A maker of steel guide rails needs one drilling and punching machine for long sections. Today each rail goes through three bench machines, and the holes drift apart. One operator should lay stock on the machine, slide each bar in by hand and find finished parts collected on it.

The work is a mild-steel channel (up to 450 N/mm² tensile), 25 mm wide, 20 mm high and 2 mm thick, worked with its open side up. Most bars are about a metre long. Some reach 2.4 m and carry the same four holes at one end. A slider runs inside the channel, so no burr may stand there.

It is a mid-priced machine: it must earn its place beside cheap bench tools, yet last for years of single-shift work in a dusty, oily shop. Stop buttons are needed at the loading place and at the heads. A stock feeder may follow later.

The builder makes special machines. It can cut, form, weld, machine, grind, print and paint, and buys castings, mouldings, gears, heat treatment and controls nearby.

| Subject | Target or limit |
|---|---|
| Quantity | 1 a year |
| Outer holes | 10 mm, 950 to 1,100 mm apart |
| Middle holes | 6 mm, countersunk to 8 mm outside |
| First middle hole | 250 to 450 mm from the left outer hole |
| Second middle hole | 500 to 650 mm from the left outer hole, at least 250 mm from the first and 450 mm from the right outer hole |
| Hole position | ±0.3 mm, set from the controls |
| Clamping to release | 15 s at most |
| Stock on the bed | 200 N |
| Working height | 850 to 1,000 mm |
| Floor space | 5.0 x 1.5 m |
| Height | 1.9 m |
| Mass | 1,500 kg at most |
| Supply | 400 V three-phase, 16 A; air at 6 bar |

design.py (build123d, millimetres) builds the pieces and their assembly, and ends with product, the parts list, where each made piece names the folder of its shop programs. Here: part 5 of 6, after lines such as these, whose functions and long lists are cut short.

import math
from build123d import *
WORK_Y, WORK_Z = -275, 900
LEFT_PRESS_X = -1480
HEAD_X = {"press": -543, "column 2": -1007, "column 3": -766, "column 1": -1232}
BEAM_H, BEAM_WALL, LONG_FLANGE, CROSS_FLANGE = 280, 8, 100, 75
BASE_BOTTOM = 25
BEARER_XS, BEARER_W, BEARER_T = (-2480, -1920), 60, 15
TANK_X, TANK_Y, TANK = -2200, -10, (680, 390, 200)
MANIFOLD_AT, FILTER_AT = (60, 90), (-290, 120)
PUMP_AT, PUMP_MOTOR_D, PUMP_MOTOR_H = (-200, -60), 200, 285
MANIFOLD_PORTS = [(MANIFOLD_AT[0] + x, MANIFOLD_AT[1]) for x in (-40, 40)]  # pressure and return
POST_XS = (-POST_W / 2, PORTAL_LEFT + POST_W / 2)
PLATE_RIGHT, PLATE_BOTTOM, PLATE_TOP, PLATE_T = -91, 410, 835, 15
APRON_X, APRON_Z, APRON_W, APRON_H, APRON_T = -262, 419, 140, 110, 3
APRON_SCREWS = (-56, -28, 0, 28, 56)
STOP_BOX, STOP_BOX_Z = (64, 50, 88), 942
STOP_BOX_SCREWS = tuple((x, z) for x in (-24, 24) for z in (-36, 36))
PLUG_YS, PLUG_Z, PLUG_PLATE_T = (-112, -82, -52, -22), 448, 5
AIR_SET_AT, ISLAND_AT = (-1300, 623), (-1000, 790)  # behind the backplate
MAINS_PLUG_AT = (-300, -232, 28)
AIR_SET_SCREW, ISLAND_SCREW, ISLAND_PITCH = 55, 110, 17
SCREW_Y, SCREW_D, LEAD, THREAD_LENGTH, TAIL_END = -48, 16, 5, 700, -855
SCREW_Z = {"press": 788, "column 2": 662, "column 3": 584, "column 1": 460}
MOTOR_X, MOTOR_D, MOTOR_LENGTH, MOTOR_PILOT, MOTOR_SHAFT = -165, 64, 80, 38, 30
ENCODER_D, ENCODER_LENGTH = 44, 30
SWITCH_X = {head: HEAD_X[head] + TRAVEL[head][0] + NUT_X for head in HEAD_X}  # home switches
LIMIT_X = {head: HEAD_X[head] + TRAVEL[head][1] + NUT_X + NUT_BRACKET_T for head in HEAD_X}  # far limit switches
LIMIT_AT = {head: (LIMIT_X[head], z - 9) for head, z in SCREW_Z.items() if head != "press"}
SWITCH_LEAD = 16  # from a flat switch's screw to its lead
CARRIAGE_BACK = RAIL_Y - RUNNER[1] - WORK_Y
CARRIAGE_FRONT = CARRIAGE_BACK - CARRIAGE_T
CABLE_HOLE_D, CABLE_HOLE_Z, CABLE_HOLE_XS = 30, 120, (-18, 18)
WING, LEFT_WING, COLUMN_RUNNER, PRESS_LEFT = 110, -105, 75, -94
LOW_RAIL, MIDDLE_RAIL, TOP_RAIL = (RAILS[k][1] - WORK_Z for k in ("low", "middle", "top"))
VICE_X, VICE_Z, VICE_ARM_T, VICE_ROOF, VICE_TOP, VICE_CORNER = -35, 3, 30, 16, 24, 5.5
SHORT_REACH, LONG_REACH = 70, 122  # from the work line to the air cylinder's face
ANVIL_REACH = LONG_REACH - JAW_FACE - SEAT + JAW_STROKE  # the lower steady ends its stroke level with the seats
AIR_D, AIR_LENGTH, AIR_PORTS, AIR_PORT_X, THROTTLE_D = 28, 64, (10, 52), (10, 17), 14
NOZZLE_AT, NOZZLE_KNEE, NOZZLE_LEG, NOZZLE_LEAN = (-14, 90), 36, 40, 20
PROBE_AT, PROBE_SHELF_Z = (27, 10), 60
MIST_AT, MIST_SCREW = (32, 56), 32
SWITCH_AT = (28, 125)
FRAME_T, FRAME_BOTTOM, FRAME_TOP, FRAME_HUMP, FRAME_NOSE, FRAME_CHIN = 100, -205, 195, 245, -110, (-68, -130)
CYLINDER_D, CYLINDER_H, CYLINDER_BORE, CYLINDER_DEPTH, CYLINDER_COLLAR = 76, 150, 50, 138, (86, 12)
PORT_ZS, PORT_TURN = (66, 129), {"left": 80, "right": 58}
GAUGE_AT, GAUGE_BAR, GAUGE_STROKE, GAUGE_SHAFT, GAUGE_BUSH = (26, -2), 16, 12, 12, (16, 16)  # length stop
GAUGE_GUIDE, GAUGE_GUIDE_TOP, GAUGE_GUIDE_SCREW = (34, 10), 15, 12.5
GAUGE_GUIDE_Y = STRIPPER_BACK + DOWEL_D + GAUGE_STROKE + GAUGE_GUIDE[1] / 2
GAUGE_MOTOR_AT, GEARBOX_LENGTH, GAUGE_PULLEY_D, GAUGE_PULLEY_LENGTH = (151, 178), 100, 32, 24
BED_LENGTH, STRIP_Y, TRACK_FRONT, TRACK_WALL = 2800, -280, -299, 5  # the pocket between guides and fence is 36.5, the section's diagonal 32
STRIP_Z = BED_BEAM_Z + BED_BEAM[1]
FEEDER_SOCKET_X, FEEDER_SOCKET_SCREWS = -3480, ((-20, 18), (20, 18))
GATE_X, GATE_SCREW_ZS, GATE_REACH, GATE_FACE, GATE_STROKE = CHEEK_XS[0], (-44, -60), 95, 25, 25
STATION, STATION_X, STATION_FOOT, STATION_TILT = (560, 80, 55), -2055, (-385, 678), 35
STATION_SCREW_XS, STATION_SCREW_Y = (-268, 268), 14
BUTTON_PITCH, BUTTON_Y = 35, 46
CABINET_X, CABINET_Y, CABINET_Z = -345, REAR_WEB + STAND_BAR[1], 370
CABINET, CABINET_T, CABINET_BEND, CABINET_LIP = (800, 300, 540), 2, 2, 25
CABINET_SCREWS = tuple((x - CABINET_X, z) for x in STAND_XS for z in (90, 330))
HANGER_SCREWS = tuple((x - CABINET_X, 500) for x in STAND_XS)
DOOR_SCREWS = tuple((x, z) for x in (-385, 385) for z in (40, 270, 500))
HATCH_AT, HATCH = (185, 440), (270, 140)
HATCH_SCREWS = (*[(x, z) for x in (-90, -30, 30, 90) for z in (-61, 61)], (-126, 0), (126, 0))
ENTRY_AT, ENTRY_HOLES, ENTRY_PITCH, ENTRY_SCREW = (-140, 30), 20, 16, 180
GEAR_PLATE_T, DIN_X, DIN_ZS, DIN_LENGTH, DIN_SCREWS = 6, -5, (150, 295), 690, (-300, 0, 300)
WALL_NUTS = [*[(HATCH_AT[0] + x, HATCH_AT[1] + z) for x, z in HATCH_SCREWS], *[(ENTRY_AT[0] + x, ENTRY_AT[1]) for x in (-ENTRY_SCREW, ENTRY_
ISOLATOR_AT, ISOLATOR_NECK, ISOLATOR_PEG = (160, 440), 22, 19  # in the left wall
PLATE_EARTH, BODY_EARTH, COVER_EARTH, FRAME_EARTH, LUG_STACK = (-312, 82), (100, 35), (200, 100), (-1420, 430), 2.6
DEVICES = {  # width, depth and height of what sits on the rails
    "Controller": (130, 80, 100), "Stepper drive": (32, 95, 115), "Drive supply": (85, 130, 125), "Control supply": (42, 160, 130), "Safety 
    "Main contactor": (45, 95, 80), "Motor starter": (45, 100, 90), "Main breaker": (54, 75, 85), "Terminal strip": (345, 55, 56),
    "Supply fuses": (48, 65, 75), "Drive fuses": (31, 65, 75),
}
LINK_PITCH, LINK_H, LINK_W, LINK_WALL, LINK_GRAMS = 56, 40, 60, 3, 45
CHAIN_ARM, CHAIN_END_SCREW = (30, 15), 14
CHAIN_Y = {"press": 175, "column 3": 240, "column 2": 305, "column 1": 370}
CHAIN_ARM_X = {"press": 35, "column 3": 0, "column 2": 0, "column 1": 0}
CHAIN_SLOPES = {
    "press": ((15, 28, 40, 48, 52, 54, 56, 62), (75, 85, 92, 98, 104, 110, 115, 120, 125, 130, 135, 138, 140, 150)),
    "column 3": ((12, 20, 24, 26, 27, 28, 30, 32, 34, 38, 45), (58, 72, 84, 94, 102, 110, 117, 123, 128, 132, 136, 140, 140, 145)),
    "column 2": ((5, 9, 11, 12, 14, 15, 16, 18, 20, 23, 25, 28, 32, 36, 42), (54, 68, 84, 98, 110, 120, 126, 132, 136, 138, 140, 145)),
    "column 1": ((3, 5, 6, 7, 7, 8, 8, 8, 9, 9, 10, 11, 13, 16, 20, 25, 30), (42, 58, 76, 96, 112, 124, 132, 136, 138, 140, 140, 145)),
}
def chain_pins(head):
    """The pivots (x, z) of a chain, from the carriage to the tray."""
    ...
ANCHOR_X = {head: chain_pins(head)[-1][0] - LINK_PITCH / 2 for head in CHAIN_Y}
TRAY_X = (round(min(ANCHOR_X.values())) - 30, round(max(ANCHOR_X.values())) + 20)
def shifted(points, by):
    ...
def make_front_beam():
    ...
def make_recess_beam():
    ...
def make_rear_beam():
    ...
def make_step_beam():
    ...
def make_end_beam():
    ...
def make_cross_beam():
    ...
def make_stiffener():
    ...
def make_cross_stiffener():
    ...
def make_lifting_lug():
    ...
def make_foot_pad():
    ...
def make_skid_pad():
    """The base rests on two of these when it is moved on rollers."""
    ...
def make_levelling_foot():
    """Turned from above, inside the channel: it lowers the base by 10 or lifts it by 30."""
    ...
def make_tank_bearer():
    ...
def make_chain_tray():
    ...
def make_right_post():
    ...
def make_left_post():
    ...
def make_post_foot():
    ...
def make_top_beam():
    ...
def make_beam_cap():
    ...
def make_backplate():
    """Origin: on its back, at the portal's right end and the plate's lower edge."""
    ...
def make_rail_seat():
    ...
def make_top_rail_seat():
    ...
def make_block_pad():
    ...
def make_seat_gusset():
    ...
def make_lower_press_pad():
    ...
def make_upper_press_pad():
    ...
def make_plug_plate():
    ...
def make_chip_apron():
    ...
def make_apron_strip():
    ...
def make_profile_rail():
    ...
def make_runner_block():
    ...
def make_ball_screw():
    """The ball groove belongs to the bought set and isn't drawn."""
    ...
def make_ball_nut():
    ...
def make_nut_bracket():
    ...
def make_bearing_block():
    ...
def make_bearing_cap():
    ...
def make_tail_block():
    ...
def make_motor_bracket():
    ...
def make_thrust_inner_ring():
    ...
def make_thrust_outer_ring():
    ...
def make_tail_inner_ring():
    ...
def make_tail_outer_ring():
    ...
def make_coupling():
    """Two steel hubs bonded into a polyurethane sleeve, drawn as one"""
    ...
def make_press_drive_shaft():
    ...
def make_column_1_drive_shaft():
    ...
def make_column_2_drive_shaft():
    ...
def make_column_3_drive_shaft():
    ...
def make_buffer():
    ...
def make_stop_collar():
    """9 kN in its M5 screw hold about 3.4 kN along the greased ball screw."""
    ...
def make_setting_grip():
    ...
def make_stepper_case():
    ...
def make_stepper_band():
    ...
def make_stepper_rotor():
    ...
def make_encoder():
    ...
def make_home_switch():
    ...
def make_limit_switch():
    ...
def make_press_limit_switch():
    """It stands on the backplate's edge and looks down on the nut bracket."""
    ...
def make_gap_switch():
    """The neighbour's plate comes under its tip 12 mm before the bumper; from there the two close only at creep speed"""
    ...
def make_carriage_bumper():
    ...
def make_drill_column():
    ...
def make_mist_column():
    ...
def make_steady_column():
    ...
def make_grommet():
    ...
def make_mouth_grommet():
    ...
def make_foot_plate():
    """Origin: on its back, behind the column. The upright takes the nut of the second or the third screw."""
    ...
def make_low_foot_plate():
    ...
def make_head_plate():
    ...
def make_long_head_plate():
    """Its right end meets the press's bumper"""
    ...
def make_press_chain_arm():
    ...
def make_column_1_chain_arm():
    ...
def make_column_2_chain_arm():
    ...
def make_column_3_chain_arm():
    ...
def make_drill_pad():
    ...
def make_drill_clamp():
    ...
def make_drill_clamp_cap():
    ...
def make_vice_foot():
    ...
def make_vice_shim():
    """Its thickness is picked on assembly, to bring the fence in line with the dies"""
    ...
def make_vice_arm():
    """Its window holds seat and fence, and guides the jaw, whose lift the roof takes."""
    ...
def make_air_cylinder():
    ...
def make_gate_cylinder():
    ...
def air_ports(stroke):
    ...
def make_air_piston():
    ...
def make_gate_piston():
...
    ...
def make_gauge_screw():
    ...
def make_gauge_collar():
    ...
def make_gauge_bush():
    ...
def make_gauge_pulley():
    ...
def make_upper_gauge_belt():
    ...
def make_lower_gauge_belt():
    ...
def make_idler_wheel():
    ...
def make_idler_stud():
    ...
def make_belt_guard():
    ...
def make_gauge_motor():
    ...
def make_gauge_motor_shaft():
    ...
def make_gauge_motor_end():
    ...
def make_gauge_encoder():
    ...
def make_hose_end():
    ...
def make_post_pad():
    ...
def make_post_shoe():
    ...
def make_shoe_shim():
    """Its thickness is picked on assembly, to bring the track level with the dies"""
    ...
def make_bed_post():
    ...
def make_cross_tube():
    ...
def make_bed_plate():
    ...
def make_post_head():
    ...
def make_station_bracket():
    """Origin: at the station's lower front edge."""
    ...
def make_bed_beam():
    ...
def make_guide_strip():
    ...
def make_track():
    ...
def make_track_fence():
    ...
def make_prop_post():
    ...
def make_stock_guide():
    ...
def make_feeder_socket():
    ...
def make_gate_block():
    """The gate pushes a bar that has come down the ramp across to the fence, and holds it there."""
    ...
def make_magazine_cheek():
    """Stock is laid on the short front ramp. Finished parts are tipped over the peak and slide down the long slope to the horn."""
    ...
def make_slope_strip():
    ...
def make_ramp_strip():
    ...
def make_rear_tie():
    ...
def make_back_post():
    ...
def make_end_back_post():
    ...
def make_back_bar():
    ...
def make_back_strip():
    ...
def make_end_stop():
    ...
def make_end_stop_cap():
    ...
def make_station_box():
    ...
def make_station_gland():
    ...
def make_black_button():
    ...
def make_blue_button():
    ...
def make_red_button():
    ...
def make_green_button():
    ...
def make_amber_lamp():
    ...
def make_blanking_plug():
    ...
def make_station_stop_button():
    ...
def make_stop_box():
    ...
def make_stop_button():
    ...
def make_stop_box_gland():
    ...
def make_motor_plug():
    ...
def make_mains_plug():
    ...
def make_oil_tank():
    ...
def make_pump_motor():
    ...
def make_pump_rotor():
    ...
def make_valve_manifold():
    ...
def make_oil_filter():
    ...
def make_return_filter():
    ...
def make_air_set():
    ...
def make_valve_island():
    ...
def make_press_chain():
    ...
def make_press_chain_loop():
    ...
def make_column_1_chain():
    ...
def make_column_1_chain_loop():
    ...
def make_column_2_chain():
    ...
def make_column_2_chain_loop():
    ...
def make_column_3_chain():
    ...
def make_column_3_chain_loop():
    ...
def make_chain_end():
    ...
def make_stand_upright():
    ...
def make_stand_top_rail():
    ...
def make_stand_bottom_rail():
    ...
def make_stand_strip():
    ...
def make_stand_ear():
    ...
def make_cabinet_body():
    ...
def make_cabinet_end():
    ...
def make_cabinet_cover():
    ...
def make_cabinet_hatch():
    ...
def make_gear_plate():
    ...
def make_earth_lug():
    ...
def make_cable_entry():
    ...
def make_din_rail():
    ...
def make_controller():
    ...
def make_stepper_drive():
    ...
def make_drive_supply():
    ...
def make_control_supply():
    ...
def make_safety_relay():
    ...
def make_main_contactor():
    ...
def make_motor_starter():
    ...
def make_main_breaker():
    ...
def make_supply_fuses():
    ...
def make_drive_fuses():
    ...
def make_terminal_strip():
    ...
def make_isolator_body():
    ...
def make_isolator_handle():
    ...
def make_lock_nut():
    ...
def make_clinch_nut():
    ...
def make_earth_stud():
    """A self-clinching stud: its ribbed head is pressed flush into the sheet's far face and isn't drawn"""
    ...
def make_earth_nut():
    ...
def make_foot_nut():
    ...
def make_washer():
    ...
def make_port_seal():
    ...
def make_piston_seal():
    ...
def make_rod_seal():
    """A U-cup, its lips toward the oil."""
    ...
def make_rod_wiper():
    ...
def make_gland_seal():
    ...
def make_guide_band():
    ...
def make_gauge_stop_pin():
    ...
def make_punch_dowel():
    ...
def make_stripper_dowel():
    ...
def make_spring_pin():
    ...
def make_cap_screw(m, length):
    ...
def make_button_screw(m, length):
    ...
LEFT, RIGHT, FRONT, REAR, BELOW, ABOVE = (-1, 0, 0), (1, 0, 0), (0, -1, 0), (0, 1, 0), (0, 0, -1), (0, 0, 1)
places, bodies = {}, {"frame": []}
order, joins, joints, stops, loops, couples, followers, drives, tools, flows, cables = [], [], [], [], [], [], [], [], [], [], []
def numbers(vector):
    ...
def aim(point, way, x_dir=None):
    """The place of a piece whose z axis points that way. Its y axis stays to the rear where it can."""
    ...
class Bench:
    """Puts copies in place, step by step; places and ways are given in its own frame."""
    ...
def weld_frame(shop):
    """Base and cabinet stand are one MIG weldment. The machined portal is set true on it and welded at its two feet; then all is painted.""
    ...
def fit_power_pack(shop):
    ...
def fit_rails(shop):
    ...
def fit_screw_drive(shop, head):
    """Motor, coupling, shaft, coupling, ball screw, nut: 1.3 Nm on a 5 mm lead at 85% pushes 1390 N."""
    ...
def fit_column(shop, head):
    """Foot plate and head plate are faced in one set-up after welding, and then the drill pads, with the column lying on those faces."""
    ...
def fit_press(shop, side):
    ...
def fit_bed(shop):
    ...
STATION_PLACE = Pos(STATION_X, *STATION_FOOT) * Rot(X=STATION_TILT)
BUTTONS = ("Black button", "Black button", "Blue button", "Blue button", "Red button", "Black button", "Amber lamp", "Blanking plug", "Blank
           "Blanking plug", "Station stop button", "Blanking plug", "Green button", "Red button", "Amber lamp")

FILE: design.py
def fit_controls(shop):
    b = shop.within(STATION_PLACE)
    buttons = [b.copy(piece, Pos((k - 7) * BUTTON_PITCH, BUTTON_Y, STATION[2])) for k, piece in enumerate(BUTTONS)]
    b.step([b.copy("Station box"), *buttons, b.copy("Station gland", aim((STATION[0] / 2, 40, 28), RIGHT))], ABOVE, 30)
    b.screws(4, 12, [(x, STATION_SCREW_Y, 4) for x in STATION_SCREW_XS], ABOVE)
    b = shop.within(Pos(POST_XS[0], 0, STOP_BOX_Z))
    b.step([b.copy("Stop box"), b.copy("Stop button", aim((0, -STOP_BOX[1], 0), FRONT)), b.copy("Stop box gland", aim((0, -20, -STOP_BOX[2] / 2), BELOW))], FRONT, 60)
    b.screws(4, 50, [(x, 6 - STOP_BOX[1], z) for x, z in STOP_BOX_SCREWS], FRONT)
    shop.step([shop.copy("Motor plug", Pos(PLUG_PLATE_T, y, PLUG_Z)) for y in PLUG_YS], RIGHT, 60)
    shop.screws(4, 12, [(PLUG_PLATE_T + 7, y, PLUG_Z + z) for y in PLUG_YS for z in (-22, 22)], RIGHT)
    shop.put("Chip apron", Pos(APRON_X, -PLATE_T, APRON_Z), FRONT)
    shop.put("Apron strip", Pos(APRON_X, -PLATE_T - APRON_T, APRON_Z), FRONT)
    shop.screws(4, 16, [(APRON_X + x, -PLATE_T - APRON_T - 3, APRON_Z) for x in APRON_SCREWS], FRONT)
    shop.step([shop.copy("Home switch", Pos(SWITCH_X[head], -PLATE_T, z)) for head, z in SCREW_Z.items()], FRONT, 60)
    shop.screws(4, 12, [(SWITCH_X[head], -PLATE_T - 3, z) for head, z in SCREW_Z.items()], FRONT)
    shop.step([shop.copy("Limit switch", Pos(x, -PLATE_T, z) * Rot(Y=-90)) for x, z in LIMIT_AT.values()], FRONT, 60)
    shop.screws(4, 12, [(x, -PLATE_T - 3, z) for x, z in LIMIT_AT.values()], FRONT)
    shop.put("Press limit switch", Pos(LIMIT_X["press"], 0, PLATE_TOP))
    shop.screws(4, 12, [(LIMIT_X["press"] - 7, -PLATE_T / 2, PLATE_TOP + 4)], ABOVE)
    for piece, (x, z), half in (("Air set", AIR_SET_AT, AIR_SET_SCREW), ("Valve island", ISLAND_AT, ISLAND_SCREW)):
        shop.put(piece, Pos(x, 0, z), REAR)
        shop.screws(5, 12, [(x - half, 4, z), (x + half, 4, z)], REAR)


RAIL_ROWS = (("Terminal strip", "Main breaker", *["Motor starter"] * 5),
             ("Controller", "Safety relay", "Main contactor", "Main contactor", "Supply fuses", "Control supply", "Drive supply", "Drive fuses", *["Stepper drive"] * 5))


def fit_earth_stud(b, place, sheet):
    """A stud pressed through the sheet from behind, with a lug and a nut on bare metal; the place is on the sheet's far face."""
    e, thickness = b.within(place), GEAR_PLATE_T if sheet.startswith("Gear") else CABINET_T
    e.put("Earth stud", aim((0, 0, 0), REAR), FRONT, 20, press=[sheet])
    e.put("Earth lug", Pos(Y=thickness), REAR, 20)
    e.put("Earth nut", aim((0, thickness + LUG_STACK, 0), REAR), REAR, 20)


def fit_cabinet(shop):
    _, depth, height = CABINET
    w = shop.aside("cabinet shell", Pos(CABINET_X, CABINET_Y, CABINET_Z))
    shell = w.put("Cabinet body")
    for points, y, way in ((WALL_NUTS, CABINET_T, REAR), (DOOR_SCREWS, depth - CABINET_T, FRONT)):
        nuts = [w.copy("Clinch nut", aim((x, y, z), way)) for x, z in points]
        w.step(nuts, way, 10)
        joins.extend([nut, shell, "press"] for nut in nuts)
    w.put("Cabinet end", Pos(Z=height), weld=[shell])
    w.put("Cabinet end", Pos(Z=-CABINET_T), BELOW, weld=[shell])
    fit_earth_stud(w, Pos(BODY_EARTH[0], 0, BODY_EARTH[1]), shell)
    isolator = aim((-CABINET[0] / 2, *ISOLATOR_AT), LEFT)
    w.put("Isolator body", isolator, RIGHT, 50)
    w.by_way_of((0, depth, 0))
    w.put("Isolator handle", isolator, LEFT, 20)
    shop.mount(w, REAR, 100)
    b, face = shop.within(w.at), CABINET_T + GEAR_PLATE_T
    b.screws(6, 12, [(x, CABINET_T, z) for x, z in HANGER_SCREWS], REAR)
    g = b.aside("control gear")
    fit_earth_stud(g, Pos(PLATE_EARTH[0], CABINET_T, PLATE_EARTH[1]), g.put("Gear plate", Pos(Y=CABINET_T)))
    for z, row in zip(DIN_ZS, RAIL_ROWS):
        rail = g.put("DIN rail", Pos(DIN_X, face, z), REAR)
        g.screws(4, 6, [(DIN_X + x, face + 1, z) for x in DIN_SCREWS], REAR, "Button")
        x = DIN_X - DIN_LENGTH / 2 + 27
        for piece in row:
            g.put(piece, Pos(x + DEVICES[piece][0] / 2, face, z), RIGHT, DIN_LENGTH / 2 - x, clamp=[rail])
            x += DEVICES[piece][0] + 4
    b.mount(g, REAR, depth + 20)
    b.screws(6, 20, [(x, face, z) for x, z in CABINET_SCREWS], REAR)
    b.put("Cable entry", Pos(ENTRY_AT[0], 0, ENTRY_AT[1]), FRONT, 40)
    b.screws(4, 12, [(ENTRY_AT[0] + x, -8, ENTRY_AT[1]) for x in (-ENTRY_SCREW, ENTRY_SCREW)], FRONT)
    b.put("Cabinet hatch", Pos(HATCH_AT[0], 0, HATCH_AT[1]), FRONT, 40)
    b.screws(4, 6, [(x, -CABINET_T, z) for x, z in shifted(HATCH_SCREWS, HATCH_AT)], FRONT, "Button", room=60)
    c = b.aside("cabinet cover", Pos(Y=depth))
    fit_earth_stud(c, Pos(COVER_EARTH[0], CABINET_T, COVER_EARTH[1]) * Rot(Z=180), c.put("Cabinet cover"))
    b.mount(c, REAR, 60)
    b.screws(4, 6, [(x, depth + CABINET_T, z) for x, z in DOOR_SCREWS], REAR, "Button")
    shop.put("Earth lug", Pos(FRAME_EARTH[0], 0, FRAME_EARTH[1]), REAR)
    shop.screws(6, 12, [(FRAME_EARTH[0], LUG_STACK, FRAME_EARTH[1])], REAR, room=700)


def chain_links(head):
    """Body and place of each link, from the carriage's end bracket to the tray's."""
    pins, (upper, lower) = chain_pins(head), CHAIN_SLOPES[head]
    runs = [(f"{head} chain", s) for s in upper] + [(f"{head} chain loop", s) for s in lower]
    at = [Pos(x, CHAIN_Y[head], z) for x, z in pins]
    return [(head, at[0] * Pos(X=-LINK_PITCH)), *[(body, pin * Rot(Y=s)) for (body, s), pin in zip(runs, at)], ("frame", at[-1] * Rot(Z=180))]


def fit_chain(shop, head):
    links, pins, y = chain_links(head), chain_pins(head), CHAIN_Y[head]
    for body, place in (links[0], links[-1]):
        shop.put("Chain end", place, LEFT, 100, body)
        shop.within(place, body).screws(5, 10, [(LINK_PITCH / 2, s, 1 - LINK_H / 2) for s in (-CHAIN_END_SCREW, CHAIN_END_SCREW)], ABOVE, "Button", room=180)
    (top_x, top_z), (knee_x, knee_z), (foot_x, foot_z) = pins[0], pins[len(CHAIN_SLOPES[head][0])], pins[-1]
    runs = [shop.copy(body.capitalize(), Pos(x, y, z), body) for body, x, z in ((f"{head} chain loop", knee_x, knee_z), (f"{head} chain", top_x, top_z))]
    shop.steps.extend({"put": [run], "in_place": "opened"} for run in runs)
    shop.joint(f"{head} chain loop", "hinge", "frame", (foot_x, y, foot_z), REAR)
    shop.joint(f"{head} chain", "hinge", f"{head} chain loop", (knee_x, y, knee_z), REAR)
    loops.append({"between": [f"{head} chain", head], "at": [top_x, y, top_z], "axis": list(REAR)})


def lay_out():
    shop = Bench(order)
    weld_frame(shop)
    fit_power_pack(shop)
    fit_bed(shop)
    fit_rails(shop)
    fit_controls(shop)
    for head in SCREW_Z:
        fit_screw_drive(shop, head)
    for head in ("column 1", "column 2", "column 3"):
        fit_column(shop, head)
    for side in ("left", "right"):
        fit_press(shop, side)
    fit_cabinet(shop)
    for head in CHAIN_Y:
        fit_chain(shop, head)
    shop.put("Mains plug", aim(MAINS_PLUG_AT, LEFT), FRONT)


# ================================================================ cables, hoses and air tubes
BLACK_LEAD, GREY_LEAD, BROWN_LEAD, PALE_LEAD = "black rubber", "#9b98ae plastic", "#4e3028 plastic", "#d9d2c8 plastic"
BLUE_TUBE, YELLOW_TUBE = "#2f86dc plastic", "#d9b323 plastic"
HOSE_D, HOSE_BEND = 17, 75  # compact 3/8 inch hose, SAE 100R17, and the radius that it is laid to
TERMINAL_Z = CABINET_Z + DIN_ZS[0] - DEVICES["Terminal strip"][2] / 2


def run(body, corners, ease=45, at=Location()):
    """Points and directions along straight runs whose corners are rounded over that length; a large one lets the line hang in a curve."""
    corners = [(at * Pos(*corner)).position for corner in corners]
    points = []
    for k, (a, b) in enumerate(zip(corners, corners[1:])):
        way, length, first, last = (b - a).normalized(), (b - a).length, k == 0, k == len(corners) - 2
        cut = min(ease, length if first or last else length / 2)
        for distance in sorted({0 if first else round(cut, 3), round(length if last else length - cut, 3)}):
            points.append([body, numbers(a + way * distance), numbers(way)])
    return points


def cable(d, finish, *runs):
    cables.append({"d": d, "finish": finish, "through": [point for points in runs for point in points]})


def terminal_x(k):
    return CABINET_X + ENTRY_AT[0] + (k - (ENTRY_HOLES - 1) / 2) * ENTRY_PITCH


def to_terminal(k, start_x):
    """The corners from the trunk in front of the cabinet through grommet k to the terminal strip."""
    x, z = terminal_x(k), CABINET_Z + ENTRY_AT[1]
    lane = 520 - 8 * (k if start_x < x else ENTRY_HOLES - 1 - k)
    return [(start_x, lane, z), (x, lane, z), (x, CABINET_Y + 42, z), (x, CABINET_Y + 42, TERMINAL_Z)]


def to_island(station, port=0):
    """The corners from under the backplate up to one of the two ports at a station of the valve island."""
    x, y = ISLAND_AT[0] + (station - 5) * ISLAND_PITCH, 11 + 10 * port
    return [(x, y + 54, 350), (x, y, 440), (x, y, ISLAND_AT[1] - 30)]


def through_chain(head, d, finish, corners, slot, onward, ease=45, bend=50):
    """A line from a place on a carriage through a slot (across, up) of its chain, and on along the frame."""
    links, (side, up) = chain_links(head), slot
    y, z, exit_x = CHAIN_Y[head] + side, chain_pins(head)[0][1] + up, CHAIN_ARM_X[head] - 55 - bend - side
    home = Pos(HEAD_X[head], WORK_Y, WORK_Z)
    approach = [(exit_x, y - WORK_Y - 2 * bend, z - WORK_Z), (exit_x, y - WORK_Y, z - WORK_Z), (CHAIN_ARM_X[head], y - WORK_Y, z - WORK_Z)]
    inside = [[body, Bench([], place).point(LINK_PITCH / 2, side, up), Bench([], place).way(RIGHT)] for body, place in links[1:-1]]
    floor = chain_pins(head)[-1][1] - up
    cable(d, finish, run(head, corners + approach, ease, home), inside, run("frame", [(ANCHOR_X[head], y, floor), (TRAY_X[0] - 110 - up, y, floor), *onward], ease))


def wire_chains():
    slots = [(side, up) for up in (7, -7) for side in (-14, 0, 14)]
    riser = TRAY_X[0] - 130

    def into_column(hole, k, y):
        """From inside the tube out through a hole in its back, as one of three lines."""
        x, z = CABLE_HOLE_XS[hole] + (0, -6, 6)[k], CABLE_HOLE_Z + (6, -4, -4)[k]
        return [(x, y, z), (x, CARRIAGE_BACK + 50, z)]

    def twin_tube(head, corners, slot, station, ease):
        """A tube from each throttle of an air cylinder, side by side through one slot."""
        for k in range(2):
            through_chain(head, 4, BLUE_TUBE, corners(k), (slot[0] + 5 * k - 2.5, slot[1]), to_island(station, k), ease)

    def vice_tube(k):
        x, y = -66 - 5 * k, -SHORT_REACH - AIR_PORTS[k]
        return [(VICE_X + 22, y, VICE_Z - THROTTLE_D / 2), (VICE_X + 22, -90 - 12 * k, -135), (x, -20, -135), (x, 110, -100), (x, 170, -30), (x, 250, -20)]

    def press_tube(k):
        y = -LONG_REACH - AIR_PORTS[k]
        onward = [(62, -134, -85), (60, -50, -112), (58, 115, -105), (58, 140, 20), (64, 150, 170), (60, 150, 232), (60, 250, 232)]
        return [(VICE_X + THROTTLE_D / 2, y, -22), (25, y, -22), *[(x + 4.2 * k, *rest) for x, *rest in onward]]

    for number, (terminal, port) in ((1, (3, 0)), (2, (6, 3))):
        head = f"column {number}"
        for hole, way in enumerate((1, -1)):
            motor, air = into_column(hole, 0, 150), into_column(hole, 1, 118)
            through_chain(head, 8, BLACK_LEAD, [(33, 176, way * 630), (64, 176, way * 630), (64, 168, way * 412), (motor[0][0], 150, way * 412), *motor],
                          slots[hole], to_terminal(terminal + hole, riser))
            through_chain(head, 6, BLACK_LEAD, [(-31, 20, way * 490), (-64, 20, way * 490), (-64, 118, way * 490), (-64, 118, way * 412), (air[0][0], 118, way * 412), *air],
                          slots[3 + hole], to_island(port + hole))
        signal = into_column(0, 2, 130)
        through_chain(head, 5, BLACK_LEAD, [(31, 20, 490), (64, 20, 490), (64, 130, 490), (64, 130, 404), (signal[0][0], 130, 404), *signal],
                      slots[2], to_terminal(terminal + 2, riser))
        link = [(31, 28, 480), (58, 28, 480), (58, 106, 480), (58, 106, 420), (34, 106, 420)]
        cable(4, BLACK_LEAD, run(head, [*link, *[(x, y, -z) for x, y, z in reversed(link)]], at=Pos(HEAD_X[head], WORK_Y, WORK_Z)))
        twin_tube(head, vice_tube, slots[5], port + 2, 70)

    for hole, (x, z, way) in enumerate(((20, 382, 1), (28, -378, -1))):
        air = into_column(hole, 0, 130)
        through_chain("column 3", 8, BLACK_LEAD, [(x, 79, z), (x, 79, way * 417), (air[0][0], 130, way * 417), *air], slots[hole], to_island(6, hole))
    signal = into_column(0, 1, 120)
    through_chain("column 3", 6, BLACK_LEAD, [(-22, 78, -252), (-22, 78, -418), (signal[0][0], 120, -418), *signal], slots[3], to_terminal(9, riser))
    twin_tube("column 3", vice_tube, slots[5], 7, 70)

    for k, z in enumerate(PORT_ZS):
        corners = [*hose_start("right", z), (92, 284 - 20 * k, 246 + 16 * k)]
        y, bend = CHAIN_Y["press"] + 28 * k - 14, HOSE_BEND + 20 * k
        through_chain("press", HOSE_D, BLACK_LEAD, corners, (28 * k - 14, 6), [(-950, y, 270 + 20 * k), (-1200, y, 400), *to_manifold(y, 2 + k)], HOSE_BEND, bend)
    gland = (GAUGE_MOTOR_AT[0], CARRIAGE_FRONT - GEARBOX_LENGTH - MOTOR_LENGTH - 7)
    through_chain("press", 7, GREY_LEAD, [(*gland, 224), (*gland, 262), (165, 90, 226), (150, 290, 226)], slots[5], to_terminal(10, riser))
    through_chain("press", 4, GREY_LEAD, [(55, 40, 16), (55, 165, 16), (72, 165, 232), (72, 260, 232)], slots[4], to_terminal(11, riser), 30)
    lead = (GAUGE_AT[0], GAUGE_GUIDE_Y + 6, GAUGE_GUIDE_TOP + 3)
    through_chain("press", 3, GREY_LEAD, [lead, (lead[0], 80, 22), (60, 80, 22), (60, 170, 22), (77, 170, 232), (77, 260, 232)], (0, -1), to_terminal(11, riser), 30)
    lead = (PRESS_LEFT + 8, CARRIAGE_FRONT - 4)
    through_chain("press", 3, GREY_LEAD, [(*lead, TOP_RAIL - 9), (*lead, 270), (-104, 176, 240), (-104, 260, 232)], slots[1], to_terminal(11, riser), 20)
    twin_tube("press", press_tube, slots[3], 8, 40)


def hose_start(side, z):
    turn = math.radians(PORT_TURN[side])
    return [(r * math.cos(turn), r * math.sin(turn), FRAME_TOP + z) for r in (CYLINDER_D / 2 + 86, CYLINDER_D / 2 + 116)]


def to_manifold(y, port):
    x, port_y, z = TANK_X + MANIFOLD_AT[0] + 75, TANK_Y + MANIFOLD_AT[1] + 60 * (port // 2) - 30, BASE_BOTTOM + BEARER_T + TANK[2] + 22 + 22 * (port % 2)
    return [(-1500, y, 455), (-1780, y, 455), (x + 130, port_y, z), (x, port_y, z)]


def wire_heads():
    def on(head, d, finish, corners):
        cable(d, finish, run(head, corners, 200, Pos(HEAD_X[head], WORK_Y, WORK_Z)))

    for k, finish in enumerate((YELLOW_TUBE, "#3f9a55 plastic", BLUE_TUBE)):
        y, z = -140 + 6 * k, -150 + 5 * k
        on("column 1", 3, finish, [(12 + 6 * k, y, 18), (12 + 6 * k, y, z + 40), (36, -70, z), (58, 60, z + 10), (58 + 4 * k, 100, z - 60), (62 + 4 * k, 100, -440),
                                   (62 + 4 * k, 8 - 6 * k, -498), (31, 8 - 6 * k, -498)])
    on("column 2", 3, BLACK_LEAD, [(SWITCH_AT[0], 78, SWITCH_AT[1] + 23), (SWITCH_AT[0], 80, 200), (64, 84, 280), (62, 84, 430), (62, 8, 498), (31, 8, 498)])
    on("column 2", 3, BLACK_LEAD, [(39, 32, MIST_AT[1] + 24), (39, 32, 100), (48, 50, 160), (68, 80, 280), (67, 80, 430), (67, 0, 490), (31, 0, 490)])
    on("column 2", 4, BLACK_LEAD, [(31, -12, 490), (72, -12, 490), (72, 76, 430), (72, 76, 280), (34, 72, 200), (33, 72, SWITCH_AT[1] + 23)])
    on("column 2", 4, BLUE_TUBE, [(28, 66, 108), (28, 40, 108), (32, -6, 108), (32, -6, MIST_AT[1] + 30)])
    for k, port in enumerate(AIR_PORTS):
        z, low, x = LONG_REACH + port, -ANVIL_REACH - port, 10 + 18 * k
        on("column 3", 4, BLUE_TUBE, [(x, 79, 266), (x, 79, 240), (-10, 30, 194 + 5 * k), (-70, -30, 215 + 5 * k), (-82, -46, z), (-22, -30, z), (-22, -THROTTLE_D / 2, z)])
        on("column 3", 4, BLACK_LEAD, [(x + 10, 73, -268), (x + 10, 40, -268), (-22 + 6 * (1 - k), 40, -215), (-22, 30, low), (-22, THROTTLE_D / 2, low)])
    for k, start in enumerate(([(-1, 79, 290), (-26, 79, 290)], [(-26, 30, 258), (-30, 40, 290)])):  # upper valve and probe amplifier to the junction box
        x, y = -40 - 8 * k, 106 + 6 * k
        on("column 3", 5, BLACK_LEAD, [*start, (-26 - 6 * k, 76, 340), (-10 - 6 * k, 76, 402), (-20, y + 8, 402), (-34, y, 300), (-34, y, -380), (-34, y, -424),
                                       (x, 74, -424), (x, 78, -300), (x, 78, -252)])
    on("column 3", 4, BLACK_LEAD, [(-1, 79, -290), (-12, 79, -290), (-12, 79, -252)])
    on("column 3", 3, GREY_LEAD, [(*PROBE_AT, 134), (*PROBE_AT, 200), (18, 24, 236), (-18, 24, 236)])
    on("column 3", 4, BLUE_TUBE, [(-1, 74, 282), (-42, 74, 282), (-42, 84, NOZZLE_AT[1]), (NOZZLE_AT[0] - 8, 84, NOZZLE_AT[1])])
    gap = [(LEFT_WING + 8, y, LOW_RAIL) for y in (CARRIAGE_FRONT - 8, 150)]
    on("column 2", 3, BLACK_LEAD, [*gap, (-72, 100, -440), (-72, 4, -498), (-31, 4, -498)])
    on("column 3", 3, BLACK_LEAD, [*gap, (-56, 78, -330), (-56, 78, -252)])

def wire_frame():
    def fixed(d, finish, corners, ease=45):
        cable(d, finish, run("frame", corners, ease))

    def round_post(k):
        """From the right post's foot down into the end beam, along its lower flange, and up the rear beam to the cabinet."""
        x, y, low, (_, entry, *inside) = -148 - 9 * k, 95 + 9 * k, BASE_BOTTOM + BEAM_WALL + 8, to_terminal(ENTRY_HOLES - 1 - k, 0)
        return [(x, -40, 335), (x, y, 325), (x, y, low), (2 - 9 * k, y, low), (2 - 9 * k, entry[1], low), (*entry[:2], low), entry, *inside]

    plug_x = PLUG_PLATE_T + 11
    for k, (z, y) in enumerate(zip(SCREW_Z.values(), PLUG_YS)):
        out, gland_x, can_x = -135 + 7 * k, MOTOR_X + 66, MOTOR_X + MOTOR_LENGTH + 12
        to_plug = [(-20, out - 18, 465), (plug_x - 10, y - 55, 530), (plug_x, y, 530), (plug_x, y, PLUG_Z + 49)]
        drop = [(gland_x - 12, out, 440)] * (k < 3)
        fixed(6, GREY_LEAD, [(gland_x, SCREW_Y - 40, z), (gland_x, out, z), *drop, (-65, out - 12, 435), *to_plug], 60)
        fixed(3, GREY_LEAD, [(can_x, SCREW_Y - ENCODER_D / 2, z), (can_x, out + 18, z), *[(can_x, out + 18, 440)] * (k < 3), *to_plug], 60)
        fixed(7, BROWN_LEAD, [(plug_x, y, PLUG_Z - 49), (plug_x, y, 350), (-30, -165 + 8 * k, 322), (-130, -150 + 8 * k, 326), *round_post(k + 1)], 60)
    fixed(7, BLACK_LEAD, [(POST_XS[0], -20, STOP_BOX_Z - STOP_BOX[2] / 2 - 20), (POST_XS[0], -20, 850), (-42, -14, 800), (-36, -14, 560), (-44, -14, 400), (-80, -40, 345),
                          *round_post(0)], 120)
    hank = [(x, -232 + 12 * turn + 3 * k, z) for turn in range(3) for k, (x, z) in enumerate(((-150, 375), (-64, 375), (-64, 215), (-150, 215)))]
    fixed(10, PALE_LEAD, [MAINS_PLUG_AT, (-150, -232, 28), *hank, (-150, -194, 400), (-184, -90, 400), (-184, 0, 350), *round_post(5)[1:]], 60)

    for k, z in enumerate(PORT_ZS):
        start = [(LEFT_PRESS_X + x, WORK_Y + y, WORK_Z + h) for x, y, h in hose_start("left", z)]
        x, y = LEFT_PRESS_X + 64 + 19 * k, 120 + 20 * k
        fixed(HOSE_D, BLACK_LEAD, [*start, (x, -35, 1158 + 8 * k), (x, y, 1150), (x, y, 455), *to_manifold(y, k)[1:]], HOSE_BEND)
    for k, port in enumerate(AIR_PORTS):
        y, apart = WORK_Y - LONG_REACH - port, 4.2 * k
        fixed(4, BLUE_TUBE, [(LEFT_PRESS_X - VICE_X - THROTTLE_D / 2, y, WORK_Z - 22), (-1485, y - 8, 870), (-1490 - apart, -440, 600), (-1450 - apart, -330, 500),
                             (-1410 - apart, -110, 395), (-1390 - apart, 70, 350), *to_island(9, k)], 200)
        y = WORK_Y - GATE_REACH - air_ports(GATE_STROKE)[k]
        throttle = [(GATE_X + 22, y, WORK_Z - THROTTLE_D / 2), (GATE_X + 22, y, WORK_Z - 22)] if k else [(GATE_X + 22, y + THROTTLE_D / 2, WORK_Z)]
        fixed(4, YELLOW_TUBE, [*throttle, (GATE_X + 28 + apart, -330, WORK_Z - apart), (GATE_X + 40 + apart, -308, 782 + apart), (-1568, -308, 782 + apart),
                               (-1568, 80 + apart, 782 + apart), (-1568, 80 + apart, 420), (-1380, 84 + apart, 350), *to_island(10, k)], 30)
    island_side = ISLAND_AT[0] - 98
    for k, finish in enumerate(("#e07a22 plastic", YELLOW_TUBE, "#2f7a4a plastic", BLUE_TUBE)):
        z = STRIP_Z + 4 + 6 * k
        fixed(5, finish, [(FEEDER_SOCKET_X + 35, TRACK_FRONT - 13, z + 28), (-3100, TRACK_FRONT - 13, z + 34), (-2600, -330, z - 14), (-2050, -302, z + 8), (-1568, -302, z), (-1568, 72, z),
                          (-1250, 72, z), (-1180, 16, z + 14), (island_side, 16, z + 14)], 30)
    fixed(4, GREY_LEAD, [(LEFT_PRESS_X + 55, WORK_Y + 40, WORK_Z + 16), (LEFT_PRESS_X + 55, -150, WORK_Z + 16), (-1396, -110, 900), (-1396, 16, 880), (-1200, 16, 804),
                         (island_side, 16, 804)])
    for k, (head, z) in enumerate(SCREW_Z.items()):
        x, level, side = SWITCH_X[head] + SWITCH_LEAD, 766 + 8 * k, ISLAND_AT[0] + 98
        fixed(4, GREY_LEAD, [(x, -PLATE_T, z), (x, 34, z), *[(side + 70, 34, z)] * (k > 0), (side + 70, 34, level), (side + 30, 18, level), (side, 18, level)], 20)
        x, y, z = (LIMIT_X[head] - 7, 0, PLATE_TOP + 2) if head == "press" else (LIMIT_X[head], -PLATE_T, LIMIT_AT[head][1] + SWITCH_LEAD)
        fixed(3, GREY_LEAD, [(x, y, z), (x, 42, z), (side + 62, 42, z), (side + 62, 42, level), (side + 30, 11, level), (side, 11, level)], 20)
    fixed(8, BLUE_TUBE, [(AIR_SET_AT[0] + 45, 30, AIR_SET_AT[1]), (-1190, 30, AIR_SET_AT[1]), (-1190, 34, 813), (-1125, 16, 813), (island_side, 16, 813)])
    fixed(4, GREY_LEAD, [(AIR_SET_AT[0] + 28, 40, AIR_SET_AT[1] + 22), (AIR_SET_AT[0] + 28, 40, 796), (-1150, 18, 796), (island_side, 18, 796)])
    fixed(9, GREY_LEAD, [(ISLAND_AT[0] + 98, 16, 810), (-790, 16, 810), (-790, 100, 700), (-790, 100, 400), *to_terminal(12, -790)])

    gland, beyond = (Bench([], STATION_PLACE).point(STATION[0] / 2 + reach, 40, 28) for reach in (20, 62))
    lid = BASE_BOTTOM + BEARER_T + TANK[2] + 8
    box = (TANK_X + PUMP_AT[0] - PUMP_MOTOR_D / 2 - 22, TANK_Y + PUMP_AT[1] + 50, lid + 100)
    coil = (TANK_X + MANIFOLD_AT[0] + 38, TANK_Y + MANIFOLD_AT[1] + 95, lid + 72)
    (p_x, p_y), (t_x, t_y), (out_x, out_y) = shifted([*MANIFOLD_PORTS, (PUMP_AT[0] + 40, PUMP_AT[1])], (TANK_X, TANK_Y))
    fixed(HOSE_D, BLACK_LEAD, [(out_x, out_y, lid - 110), (out_x + 110, out_y, lid - 110), (p_x, p_y, lid - 110), (p_x, p_y, lid)], 85)
    fixed(HOSE_D, BLACK_LEAD, [(t_x, t_y, lid), (t_x, t_y, lid - 160)])
    starts = ([box, (box[0], 300, 325)], [coil, (coil[0], 285, 325)],
              [gland, beyond, (beyond[0], beyond[1], 620), (beyond[0], -200, 620), (beyond[0], -200, 325), (beyond[0], 270, 325)])
    for k, (d, start) in enumerate(zip((10, 7, 10), starts)):
        fixed(d, BLACK_LEAD, [*start, (-1300, start[-1][1], 325), *to_terminal(k, -1100)])


def wire_cabinet():
    """Wires between the devices on the two rails; a number is a terminal of the strip"""
    power, drives_48, control = BLACK_LEAD, "#c0281e plastic", "#27408b plastic"
    breaker, controller, relay = "Main breaker-1", "Controller-1", "Safety relay-1"
    links = [(power, breaker, "Main contactor-1"), (power, "Main contactor-1", "Main contactor-2"),
             *[(power, "Supply fuses-1", other) for other in ("Main contactor-2", "Drive supply-1", breaker, "Control supply-1")],
             (drives_48, "Drive supply-1", "Drive fuses-1"), (control, "Control supply-1", controller),
             *[(control, relay, other) for other in ("Control supply-1", "Main contactor-1", "Main contactor-2", 2, 12, 19)],
             *[(control, controller, terminal) for terminal in (1, 2, 5, 8, 9, 11, 12)]]
    for k, (motor_terminal, stepper_terminal) in enumerate(zip((0, 3, 4, 6, 7), (10, 15, 16, 17, 18)), 1):
        starter, stepper = f"Motor starter-{k}", f"Stepper drive-{k}"
        links += [(power, "Main contactor-2", starter), (power, starter, motor_terminal), (control, controller, starter),
                  (drives_48, "Drive fuses-1", stepper), (drives_48, stepper, stepper_terminal), (control, controller, stepper)]
    ends = [end for _, *pair in links for end in pair]

    def clamp_of(n):
        """The x of wire end n, and the level and height of its device."""
        if isinstance(ends[n], int):
            return terminal_x(ends[n]), CABINET_Z + DIN_ZS[0], DEVICES["Terminal strip"][2]
        piece, number = ends[n].split("-")
        at, (width, _, height) = places[piece][int(number) - 1].position, DEVICES[piece]
        return at.X + width * ((ends[:n].count(ends[n]) + 0.5) / ends.count(ends[n]) - 0.5), at.Z, height

    body, lug, cover, frame = ((place * Pos(0, 3, 16)).position for place in places["Earth lug"])
    for n, (finish, *_) in enumerate(links):
        pair, y = [clamp_of(2 * n), clamp_of(2 * n + 1)], lug.Y + 7 + 3 * (n // 5)
        lane = CABINET_Z + (385 if min(z for _, z, _ in pair) > CABINET_Z + DIN_ZS[0] else 208) + 3 * (n % 5)
        start, end = ([(x, y, z + math.copysign(height / 2, lane - z)), (x, y, lane)] for x, z, height in pair)
        cable(3, finish, run("frame", start + end[::-1], 10))
    for k, (x, piece) in enumerate(((terminal_x(14), "Terminal strip"), (places["Main breaker"][0].position.X, "Main breaker"))):
        y, lane, pole = lug.Y + 30, CABINET_Z + 208 + 8 * k, (CABINET_X - CABINET[0] / 2 + 18 + 20 * k, CABINET_Y + ISOLATOR_AT[0])
        cable(5, power, run("frame", [(x, y, CABINET_Z + DIN_ZS[0] + DEVICES[piece][2] / 2), (x, y, lane), (x, pole[1], lane), (*pole, lane),
                                      (*pole, CABINET_Z + ISOLATOR_AT[1] - 25)], 18))
    last = terminal_x(ENTRY_HOLES - 1) + 7
    earths = ([lug, (lug.X, lug.Y + 7, TERMINAL_Z)],
              [body, body + (0, 16, 14), (last, lug.Y + 12, TERMINAL_Z - 40), (last, lug.Y + 12, TERMINAL_Z)],
              [cover, cover + (0, -20, 50), cover + (-60, -110, -90), (last, lug.Y + 20, TERMINAL_Z - 70), (last, lug.Y + 20, TERMINAL_Z)],
              [frame, frame + (0, 10, 40), (frame.X + 30, 40, 490), (-1340, 50, 480), (-1330, 255, 325), *to_terminal(13, -1130)])
    for corners in earths:
        cable(4, "green yellow plastic", run("frame", corners))


def lay_cables():
    wire_chains()
    wire_heads()
    wire_frame()
    wire_cabinet()


def placed(name, piece):
    return [place * piece for place in places[name]]


if __name__ == "__main__":
    lay_out()
    lay_cables()
    assembly = Compound(children=[
        *placed("Front beam", make_front_beam()),  # Front beam
        *placed("Recess beam", make_recess_beam()),  # Recess beam
        *placed("Rear beam", make_rear_beam()),  # Rear beam
        *placed("Step beam", make_step_beam()),  # Step beam
        *placed("End beam", make_end_beam()),  # End beam
        *placed("Cross beam", make_cross_beam()),  # Cross beam
        *placed("Stiffener", make_stiffener()),  # Stiffener
        *placed("Cross stiffener", make_cross_stiffener()),  # Cross stiffener
        *placed("Lifting lug", make_lifting_lug()),  # Lifting lug
        *placed("Foot pad", make_foot_pad()),  # Foot pad
        *placed("Skid pad", make_skid_pad()),  # Skid pad
        *placed("Levelling foot", make_levelling_foot()),  # Levelling foot
        *placed("Tank bearer", make_tank_bearer()),  # Tank bearer
        *placed("Chain tray", make_chain_tray()),  # Chain tray
        *placed("Right post", make_right_post()),  # Right post
        *placed("Left post", make_left_post()),  # Left post
        *placed("Post foot", make_post_foot()),  # Post foot
        *placed("Top beam", make_top_beam()),  # Top beam
        *placed("Beam cap", make_beam_cap()),  # Beam cap
        *placed("Backplate", make_backplate()),  # Backplate
        *placed("Rail seat", make_rail_seat()),  # Rail seat
        *placed("Top rail seat", make_top_rail_seat()),  # Top rail seat
        *placed("Block pad", make_block_pad()),  # Block pad
        *placed("Seat gusset", make_seat_gusset()),  # Seat gusset
        *placed("Lower press pad", make_lower_press_pad()),  # Lower press pad
        *placed("Upper press pad", make_upper_press_pad()),  # Upper press pad
        *placed("Plug plate", make_plug_plate()),  # Plug plate
        *placed("Chip apron", make_chip_apron()),  # Chip apron
        *placed("Apron strip", make_apron_strip()),  # Apron strip
        *placed("Profile rail", make_profile_rail()),  # Profile rail
        *placed("Runner block", make_runner_block()),  # Runner block
        *placed("Ball screw", make_ball_screw()),  # Ball screw
        *placed("Ball nut", make_ball_nut()),  # Ball nut
        *placed("Nut bracket", make_nut_bracket()),  # Nut bracket
        *placed("Bearing block", make_bearing_block()),  # Bearing block
        *placed("Bearing cap", make_bearing_cap()),  # Bearing cap
        *placed("Tail block", make_tail_block()),  # Tail block
        *placed("Motor bracket", make_motor_bracket()),  # Motor bracket
        *placed("Thrust inner ring", make_thrust_inner_ring()),  # Thrust inner ring
        *placed("Thrust outer ring", make_thrust_outer_ring()),  # Thrust outer ring
        *placed("Tail inner ring", make_tail_inner_ring()),  # Tail inner ring
        *placed("Tail outer ring", make_tail_outer_ring()),  # Tail outer ring
        *placed("Coupling", make_coupling()),  # Coupling
        *placed("Press drive shaft", make_press_drive_shaft()),  # Press drive shaft
        *placed("Column 1 drive shaft", make_column_1_drive_shaft()),  # Column 1 drive shaft
        *placed("Column 2 drive shaft", make_column_2_drive_shaft()),  # Column 2 drive shaft
        *placed("Column 3 drive shaft", make_column_3_drive_shaft()),  # Column 3 drive shaft
        *placed("Buffer", make_buffer()),  # Buffer
        *placed("Stop collar", make_stop_collar()),  # Stop collar
        *placed("Setting grip", make_setting_grip()),  # Setting grip
        *placed("Stepper case", make_stepper_case()),  # Stepper case
        *placed("Stepper band", make_stepper_band()),  # Stepper band
        *placed("Stepper rotor", make_stepper_rotor()),  # Stepper rotor
        *placed("Encoder", make_encoder()),  # Encoder
        *placed("Home switch", make_home_switch()),  # Home switch
        *placed("Limit switch", make_limit_switch()),  # Limit switch
        *placed("Press limit switch", make_press_limit_switch()),  # Press limit switch
        *placed("Gap switch", make_gap_switch()),  # Gap switch
        *placed("Carriage bumper", make_carriage_bumper()),  # Carriage bumper
        *placed("Drill column", make_drill_column()),  # Drill column
        *placed("Mist column", make_mist_column()),  # Mist column
        *placed("Steady column", make_steady_column()),  # Steady column
        *placed("Grommet", make_grommet()),  # Grommet
        *placed("Mouth grommet", make_mouth_grommet()),  # Mouth grommet
        *placed("Foot plate", make_foot_plate()),  # Foot plate
        *placed("Low foot plate", make_low_foot_plate()),  # Low foot plate
        *placed("Head plate", make_head_plate()),  # Head plate
        *placed("Long head plate", make_long_head_plate()),  # Long head plate
        *placed("Press chain arm", make_press_chain_arm()),  # Press chain arm
        *placed("Column 1 chain arm", make_column_1_chain_arm()),  # Column 1 chain arm
        *placed("Column 2 chain arm", make_column_2_chain_arm()),  # Column 2 chain arm
        *placed("Column 3 chain arm", make_column_3_chain_arm()),  # Column 3 chain arm
        *placed("Drill pad", make_drill_pad()),  # Drill pad
        *placed("Drill clamp", make_drill_clamp()),  # Drill clamp
        *placed("Drill clamp cap", make_drill_clamp_cap()),  # Drill clamp cap
        *placed("Vice foot", make_vice_foot()),  # Vice foot
        *placed("Vice shim", make_vice_shim()),  # Vice shim
        *placed("Vice arm", make_vice_arm()),  # Vice arm
        *placed("Air cylinder", make_air_cylinder()),  # Air cylinder
        *placed("Gate cylinder", make_gate_cylinder()),  # Gate cylinder
        *placed("Air piston", make_air_piston()),  # Air piston
        *placed("Gate piston", make_gate_piston()),  # Gate piston
        *placed("Throttle", make_throttle()),  # Throttle
        *placed("Short jaw", make_short_jaw()),  # Short jaw
        *placed("Long jaw", make_long_jaw()),  # Long jaw
        *placed("Gate jaw", make_gate_jaw()),  # Gate jaw
        *placed("Steady pad", make_steady_pad()),  # Steady pad
        *placed("Steady rib", make_steady_rib()),  # Steady rib
        *placed("Steady block", make_steady_block()),  # Steady block
        *placed("Steady shelf", make_steady_shelf()),  # Steady shelf
        *placed("Probe shelf", make_probe_shelf()),  # Probe shelf
        *placed("Part probe", make_part_probe()),  # Part probe
        *placed("Solenoid valve", make_solenoid_valve()),  # Solenoid valve
        *placed("Junction box", make_junction_box()),  # Junction box
        *placed("Probe amplifier", make_probe_amplifier()),  # Probe amplifier
        *placed("Mist valve", make_mist_valve()),  # Mist valve
        *placed("Mist coil", make_mist_coil()),  # Mist coil
        *placed("Mist nozzle", make_mist_nozzle()),  # Mist nozzle
        *placed("Mist tip", make_mist_tip()),  # Mist tip
        *placed("Air nozzle", make_air_nozzle()),  # Air nozzle
        *placed("Air nozzle tip", make_air_nozzle_tip()),  # Air nozzle tip
        *placed("Pressure switch", make_pressure_switch()),  # Pressure switch
        *placed("Sensor arm", make_sensor_arm()),  # Sensor arm
        *placed("Sensor arm foot", make_sensor_arm_foot()),  # Sensor arm foot
        *placed("Fibre sensor", make_fibre_sensor()),  # Fibre sensor
        *placed("Drill barrel", make_drill_barrel()),  # Drill barrel
        *placed("Drill wiper collar", make_drill_wiper_collar()),  # Drill wiper collar
        *placed("Drill nose tube", make_drill_nose_tube()),  # Drill nose tube
        *placed("Drill nose ring", make_drill_nose_ring()),  # Drill nose ring
        *placed("Drill housing", make_drill_housing()),  # Drill housing
        *placed("Drill belt cover", make_drill_belt_cover()),  # Drill belt cover
        *placed("Drill switch cover", make_drill_switch_cover()),  # Drill switch cover
        *placed("Drill motor", make_drill_motor()),  # Drill motor
        *placed("Drill rotor", make_drill_rotor()),  # Drill rotor
        *placed("Drill belt", make_drill_belt()),  # Drill belt
        *placed("Drill spline shaft", make_drill_spline_shaft()),  # Drill spline shaft
        *placed("Drill quill", make_drill_quill()),  # Drill quill
        *placed("Drill bearing", make_drill_bearing()),  # Drill bearing
        *placed("Drill spindle", make_drill_spindle()),  # Drill spindle
        *placed("Drill bit", make_drill_bit()),  # Drill bit
        *placed("Drill countersink", make_drill_countersink()),  # Drill countersink
        *placed("Drill damper", make_drill_damper()),  # Drill damper
        *placed("Drill damper rod", make_drill_damper_rod()),  # Drill damper rod
        *placed("Drill depth rod", make_drill_depth_rod()),  # Drill depth rod
        *placed("Drill crosshead", make_drill_crosshead()),  # Drill crosshead
        *placed("Drill stop nut", make_drill_stop_nut()),  # Drill stop nut
        *placed("Drill silencer", make_drill_silencer()),  # Drill silencer
        *placed("Press frame", make_press_frame()),  # Press frame
        *placed("Press carriage", make_press_carriage()),  # Press carriage
        *placed("Fixed press plate", make_fixed_press_plate()),  # Fixed press plate
        *placed("Tie pillar", make_tie_pillar()),  # Tie pillar
        *placed("Cylinder flange", make_cylinder_flange()),  # Cylinder flange
        *placed("Cylinder barrel", make_cylinder_barrel()),  # Cylinder barrel
        *placed("Gland", make_gland()),  # Gland
        *placed("Piston", make_piston()),  # Piston
        *placed("Ram rod", make_ram_rod()),  # Ram rod
        *placed("Ram button", make_ram_button()),  # Ram button
        *placed("Ram block", make_ram_block()),  # Ram block
        *placed("Ram flag", make_ram_flag()),  # Ram flag
        *placed("Guide bush", make_guide_bush()),  # Guide bush
        *placed("Punch plate", make_punch_plate()),  # Punch plate
        *placed("Punch", make_punch()),  # Punch
        *placed("Die", make_die()),  # Die
        *placed("Die block", make_die_block()),  # Die block
        *placed("Die stop", make_die_stop()),  # Die stop
        *placed("Guide pillar", make_guide_pillar()),  # Guide pillar
        *placed("Stripper", make_stripper()),  # Stripper
        *placed("Ram switch", make_ram_switch()),  # Ram switch
        *placed("Nose plate", make_nose_plate()),  # Nose plate
        *placed("Slug chute", make_slug_chute()),  # Slug chute
        *placed("Gauge bar", make_gauge_bar()),  # Gauge bar
        *placed("Gauge guide", make_gauge_guide()),  # Gauge guide
        *placed("Gauge switch", make_gauge_switch()),  # Gauge switch
        *placed("Gauge screw", make_gauge_screw()),  # Gauge screw
        *placed("Gauge collar", make_gauge_collar()),  # Gauge collar
        *placed("Gauge bush", make_gauge_bush()),  # Gauge bush
        *placed("Gauge pulley", make_gauge_pulley()),  # Gauge pulley
        *placed("Upper gauge belt", make_upper_gauge_belt()),  # Upper gauge belt
        *placed("Lower gauge belt", make_lower_gauge_belt()),  # Lower gauge belt
        *placed("Idler wheel", make_idler_wheel()),  # Idler wheel
        *placed("Idler stud", make_idler_stud()),  # Idler stud
        *placed("Belt guard", make_belt_guard()),  # Belt guard
        *placed("Gauge motor", make_gauge_motor()),  # Gauge motor
        *placed("Gauge motor shaft", make_gauge_motor_shaft()),  # Gauge motor shaft
        *placed("Gauge motor end", make_gauge_motor_end()),  # Gauge motor end
        *placed("Gauge encoder", make_gauge_encoder()),  # Gauge encoder
        *placed("Hose end", make_hose_end()),  # Hose end
        *placed("Post pad", make_post_pad()),  # Post pad
        *placed("Post shoe", make_post_shoe()),  # Post shoe
        *placed("Shoe shim", make_shoe_shim()),  # Shoe shim
        *placed("Bed post", make_bed_post()),  # Bed post
        *placed("Cross tube", make_cross_tube()),  # Cross tube
        *placed("Bed plate", make_bed_plate()),  # Bed plate
        *placed("Post head", make_post_head()),  # Post head
        *placed("Station bracket", make_station_bracket()),  # Station bracket
        *placed("Bed beam", make_bed_beam()),  # Bed beam
        *placed("Guide strip", make_guide_strip()),  # Guide strip
        *placed("Track", make_track()),  # Track
        *placed("Track fence", make_track_fence()),  # Track fence
        *placed("Prop post", make_prop_post()),  # Prop post
        *placed("Stock guide", make_stock_guide()),  # Stock guide
        *placed("Feeder socket", make_feeder_socket()),  # Feeder socket
        *placed("Gate block", make_gate_block()),  # Gate block
        *placed("Magazine cheek", make_magazine_cheek()),  # Magazine cheek
        *placed("Slope strip", make_slope_strip()),  # Slope strip
        *placed("Ramp strip", make_ramp_strip()),  # Ramp strip
        *placed("Rear tie", make_rear_tie()),  # Rear tie
        *placed("Back post", make_back_post()),  # Back post
        *placed("End back post", make_end_back_post()),  # End back post
        *placed("Back bar", make_back_bar()),  # Back bar
        *placed("Back strip", make_back_strip()),  # Back strip
        *placed("End stop", make_end_stop()),  # End stop
        *placed("End stop cap", make_end_stop_cap()),  # End stop cap
        *placed("Station box", make_station_box()),  # Station box
        *placed("Station gland", make_station_gland()),  # Station gland
        *placed("Black button", make_black_button()),  # Black button
        *placed("Blue button", make_blue_button()),  # Blue button
        *placed("Red button", make_red_button()),  # Red button
        *placed("Green button", make_green_button()),  # Green button
        *placed("Amber lamp", make_amber_lamp()),  # Amber lamp
        *placed("Blanking plug", make_blanking_plug()),  # Blanking plug
        *placed("Station stop button", make_station_stop_button()),  # Station stop button
        *placed("Stop box", make_stop_box()),  # Stop box
        *placed("Stop button", make_stop_button()),  # Stop button
        *placed("Stop box gland", make_stop_box_gland()),  # Stop box gland
        *placed("Motor plug", make_motor_plug()),  # Motor plug
        *placed("Mains plug", make_mains_plug()),  # Mains plug
        *placed("Oil tank", make_oil_tank()),  # Oil tank
        *placed("Pump motor", make_pump_motor()),  # Pump motor
        *placed("Pump rotor", make_pump_rotor()),  # Pump rotor
        *placed("Valve manifold", make_valve_manifold()),  # Valve manifold
        *placed("Oil filter", make_oil_filter()),  # Oil filter
        *placed("Return filter", make_return_filter()),  # Return filter
        *placed("Air set", make_air_set()),  # Air set
        *placed("Valve island", make_valve_island()),  # Valve island
        *placed("Press chain", make_press_chain()),  # Press chain
        *placed("Press chain loop", make_press_chain_loop()),  # Press chain loop
        *placed("Column 1 chain", make_column_1_chain()),  # Column 1 chain
        *placed("Column 1 chain loop", make_column_1_chain_loop()),  # Column 1 chain loop
        *placed("Column 2 chain", make_column_2_chain()),  # Column 2 chain
        *placed("Column 2 chain loop", make_column_2_chain_loop()),  # Column 2 chain loop
        *placed("Column 3 chain", make_column_3_chain()),  # Column 3 chain
        *placed("Column 3 chain loop", make_column_3_chain_loop()),  # Column 3 chain loop
        *placed("Chain end", make_chain_end()),  # Chain end
        *placed("Stand upright", make_stand_upright()),  # Stand upright
        *placed("Stand top rail", make_stand_top_rail()),  # Stand top rail
        *placed("Stand bottom rail", make_stand_bottom_rail()),  # Stand bottom rail
        *placed("Stand strip", make_stand_strip()),  # Stand strip
        *placed("Stand ear", make_stand_ear()),  # Stand ear
        *placed("Cabinet body", make_cabinet_body()),  # Cabinet body
        *placed("Cabinet end", make_cabinet_end()),  # Cabinet end
        *placed("Cabinet cover", make_cabinet_cover()),  # Cabinet cover
        *placed("Cabinet hatch", make_cabinet_hatch()),  # Cabinet hatch
        *placed("Gear plate", make_gear_plate()),  # Gear plate
        *placed("Earth lug", make_earth_lug()),  # Earth lug
        *placed("Cable entry", make_cable_entry()),  # Cable entry
        *placed("DIN rail", make_din_rail()),  # DIN rail
        *placed("Controller", make_controller()),  # Controller
        *placed("Stepper drive", make_stepper_drive()),  # Stepper drive
        *placed("Drive supply", make_drive_supply()),  # Drive supply
        *placed("Control supply", make_control_supply()),  # Control supply
        *placed("Safety relay", make_safety_relay()),  # Safety relay
        *placed("Main contactor", make_main_contactor()),  # Main contactor
        *placed("Motor starter", make_motor_starter()),  # Motor starter
        *placed("Main breaker", make_main_breaker()),  # Main breaker
        *placed("Supply fuses", make_supply_fuses()),  # Supply fuses
        *placed("Drive fuses", make_drive_fuses()),  # Drive fuses
        *placed("Terminal strip", make_terminal_strip()),  # Terminal strip
        *placed("Isolator body", make_isolator_body()),  # Isolator body
        *placed("Isolator handle", make_isolator_handle()),  # Isolator handle
        *placed("Lock nut", make_lock_nut()),  # Lock nut
        *placed("Clinch nut", make_clinch_nut()),  # Clinch nut
        *placed("Earth stud", make_earth_stud()),  # Earth stud
        *placed("Earth nut", make_earth_nut()),  # Earth nut
        *placed("Foot nut", make_foot_nut()),  # Foot nut
        *placed("Washer", make_washer()),  # Washer
        *placed("Port seal", make_port_seal()),  # Port seal
        *placed("Piston seal", make_piston_seal()),  # Piston seal
        *placed("Rod seal", make_rod_seal()),  # Rod seal
        *placed("Rod wiper", make_rod_wiper()),  # Rod wiper
        *placed("Gland seal", make_gland_seal()),  # Gland seal
        *placed("Guide band", make_guide_band()),  # Guide band
        *placed("Gauge stop pin", make_gauge_stop_pin()),  # Gauge stop pin
        *placed("Punch dowel", make_punch_dowel()),  # Punch dowel
        *placed("Stripper dowel", make_stripper_dowel()),  # Stripper dowel
        *placed("Spring pin", make_spring_pin()),  # Spring pin
        *placed("Button screw M4x6", make_button_screw(4, 6)),  # Button screw M4x6
        *placed("Button screw M5x10", make_button_screw(5, 10)),  # Button screw M5x10
        *placed("Cap screw M4x12", make_cap_screw(4, 12)),  # Cap screw M4x12
        *placed("Cap screw M4x16", make_cap_screw(4, 16)),  # Cap screw M4x16
        *placed("Cap screw M4x20", make_cap_screw(4, 20)),  # Cap screw M4x20
        *placed("Cap screw M4x35", make_cap_screw(4, 35)),  # Cap screw M4x35
        *placed("Cap screw M4x40", make_cap_screw(4, 40)),  # Cap screw M4x40
        *placed("Cap screw M4x50", make_cap_screw(4, 50)),  # Cap screw M4x50
        *placed("Cap screw M5x12", make_cap_screw(5, 12)),  # Cap screw M5x12
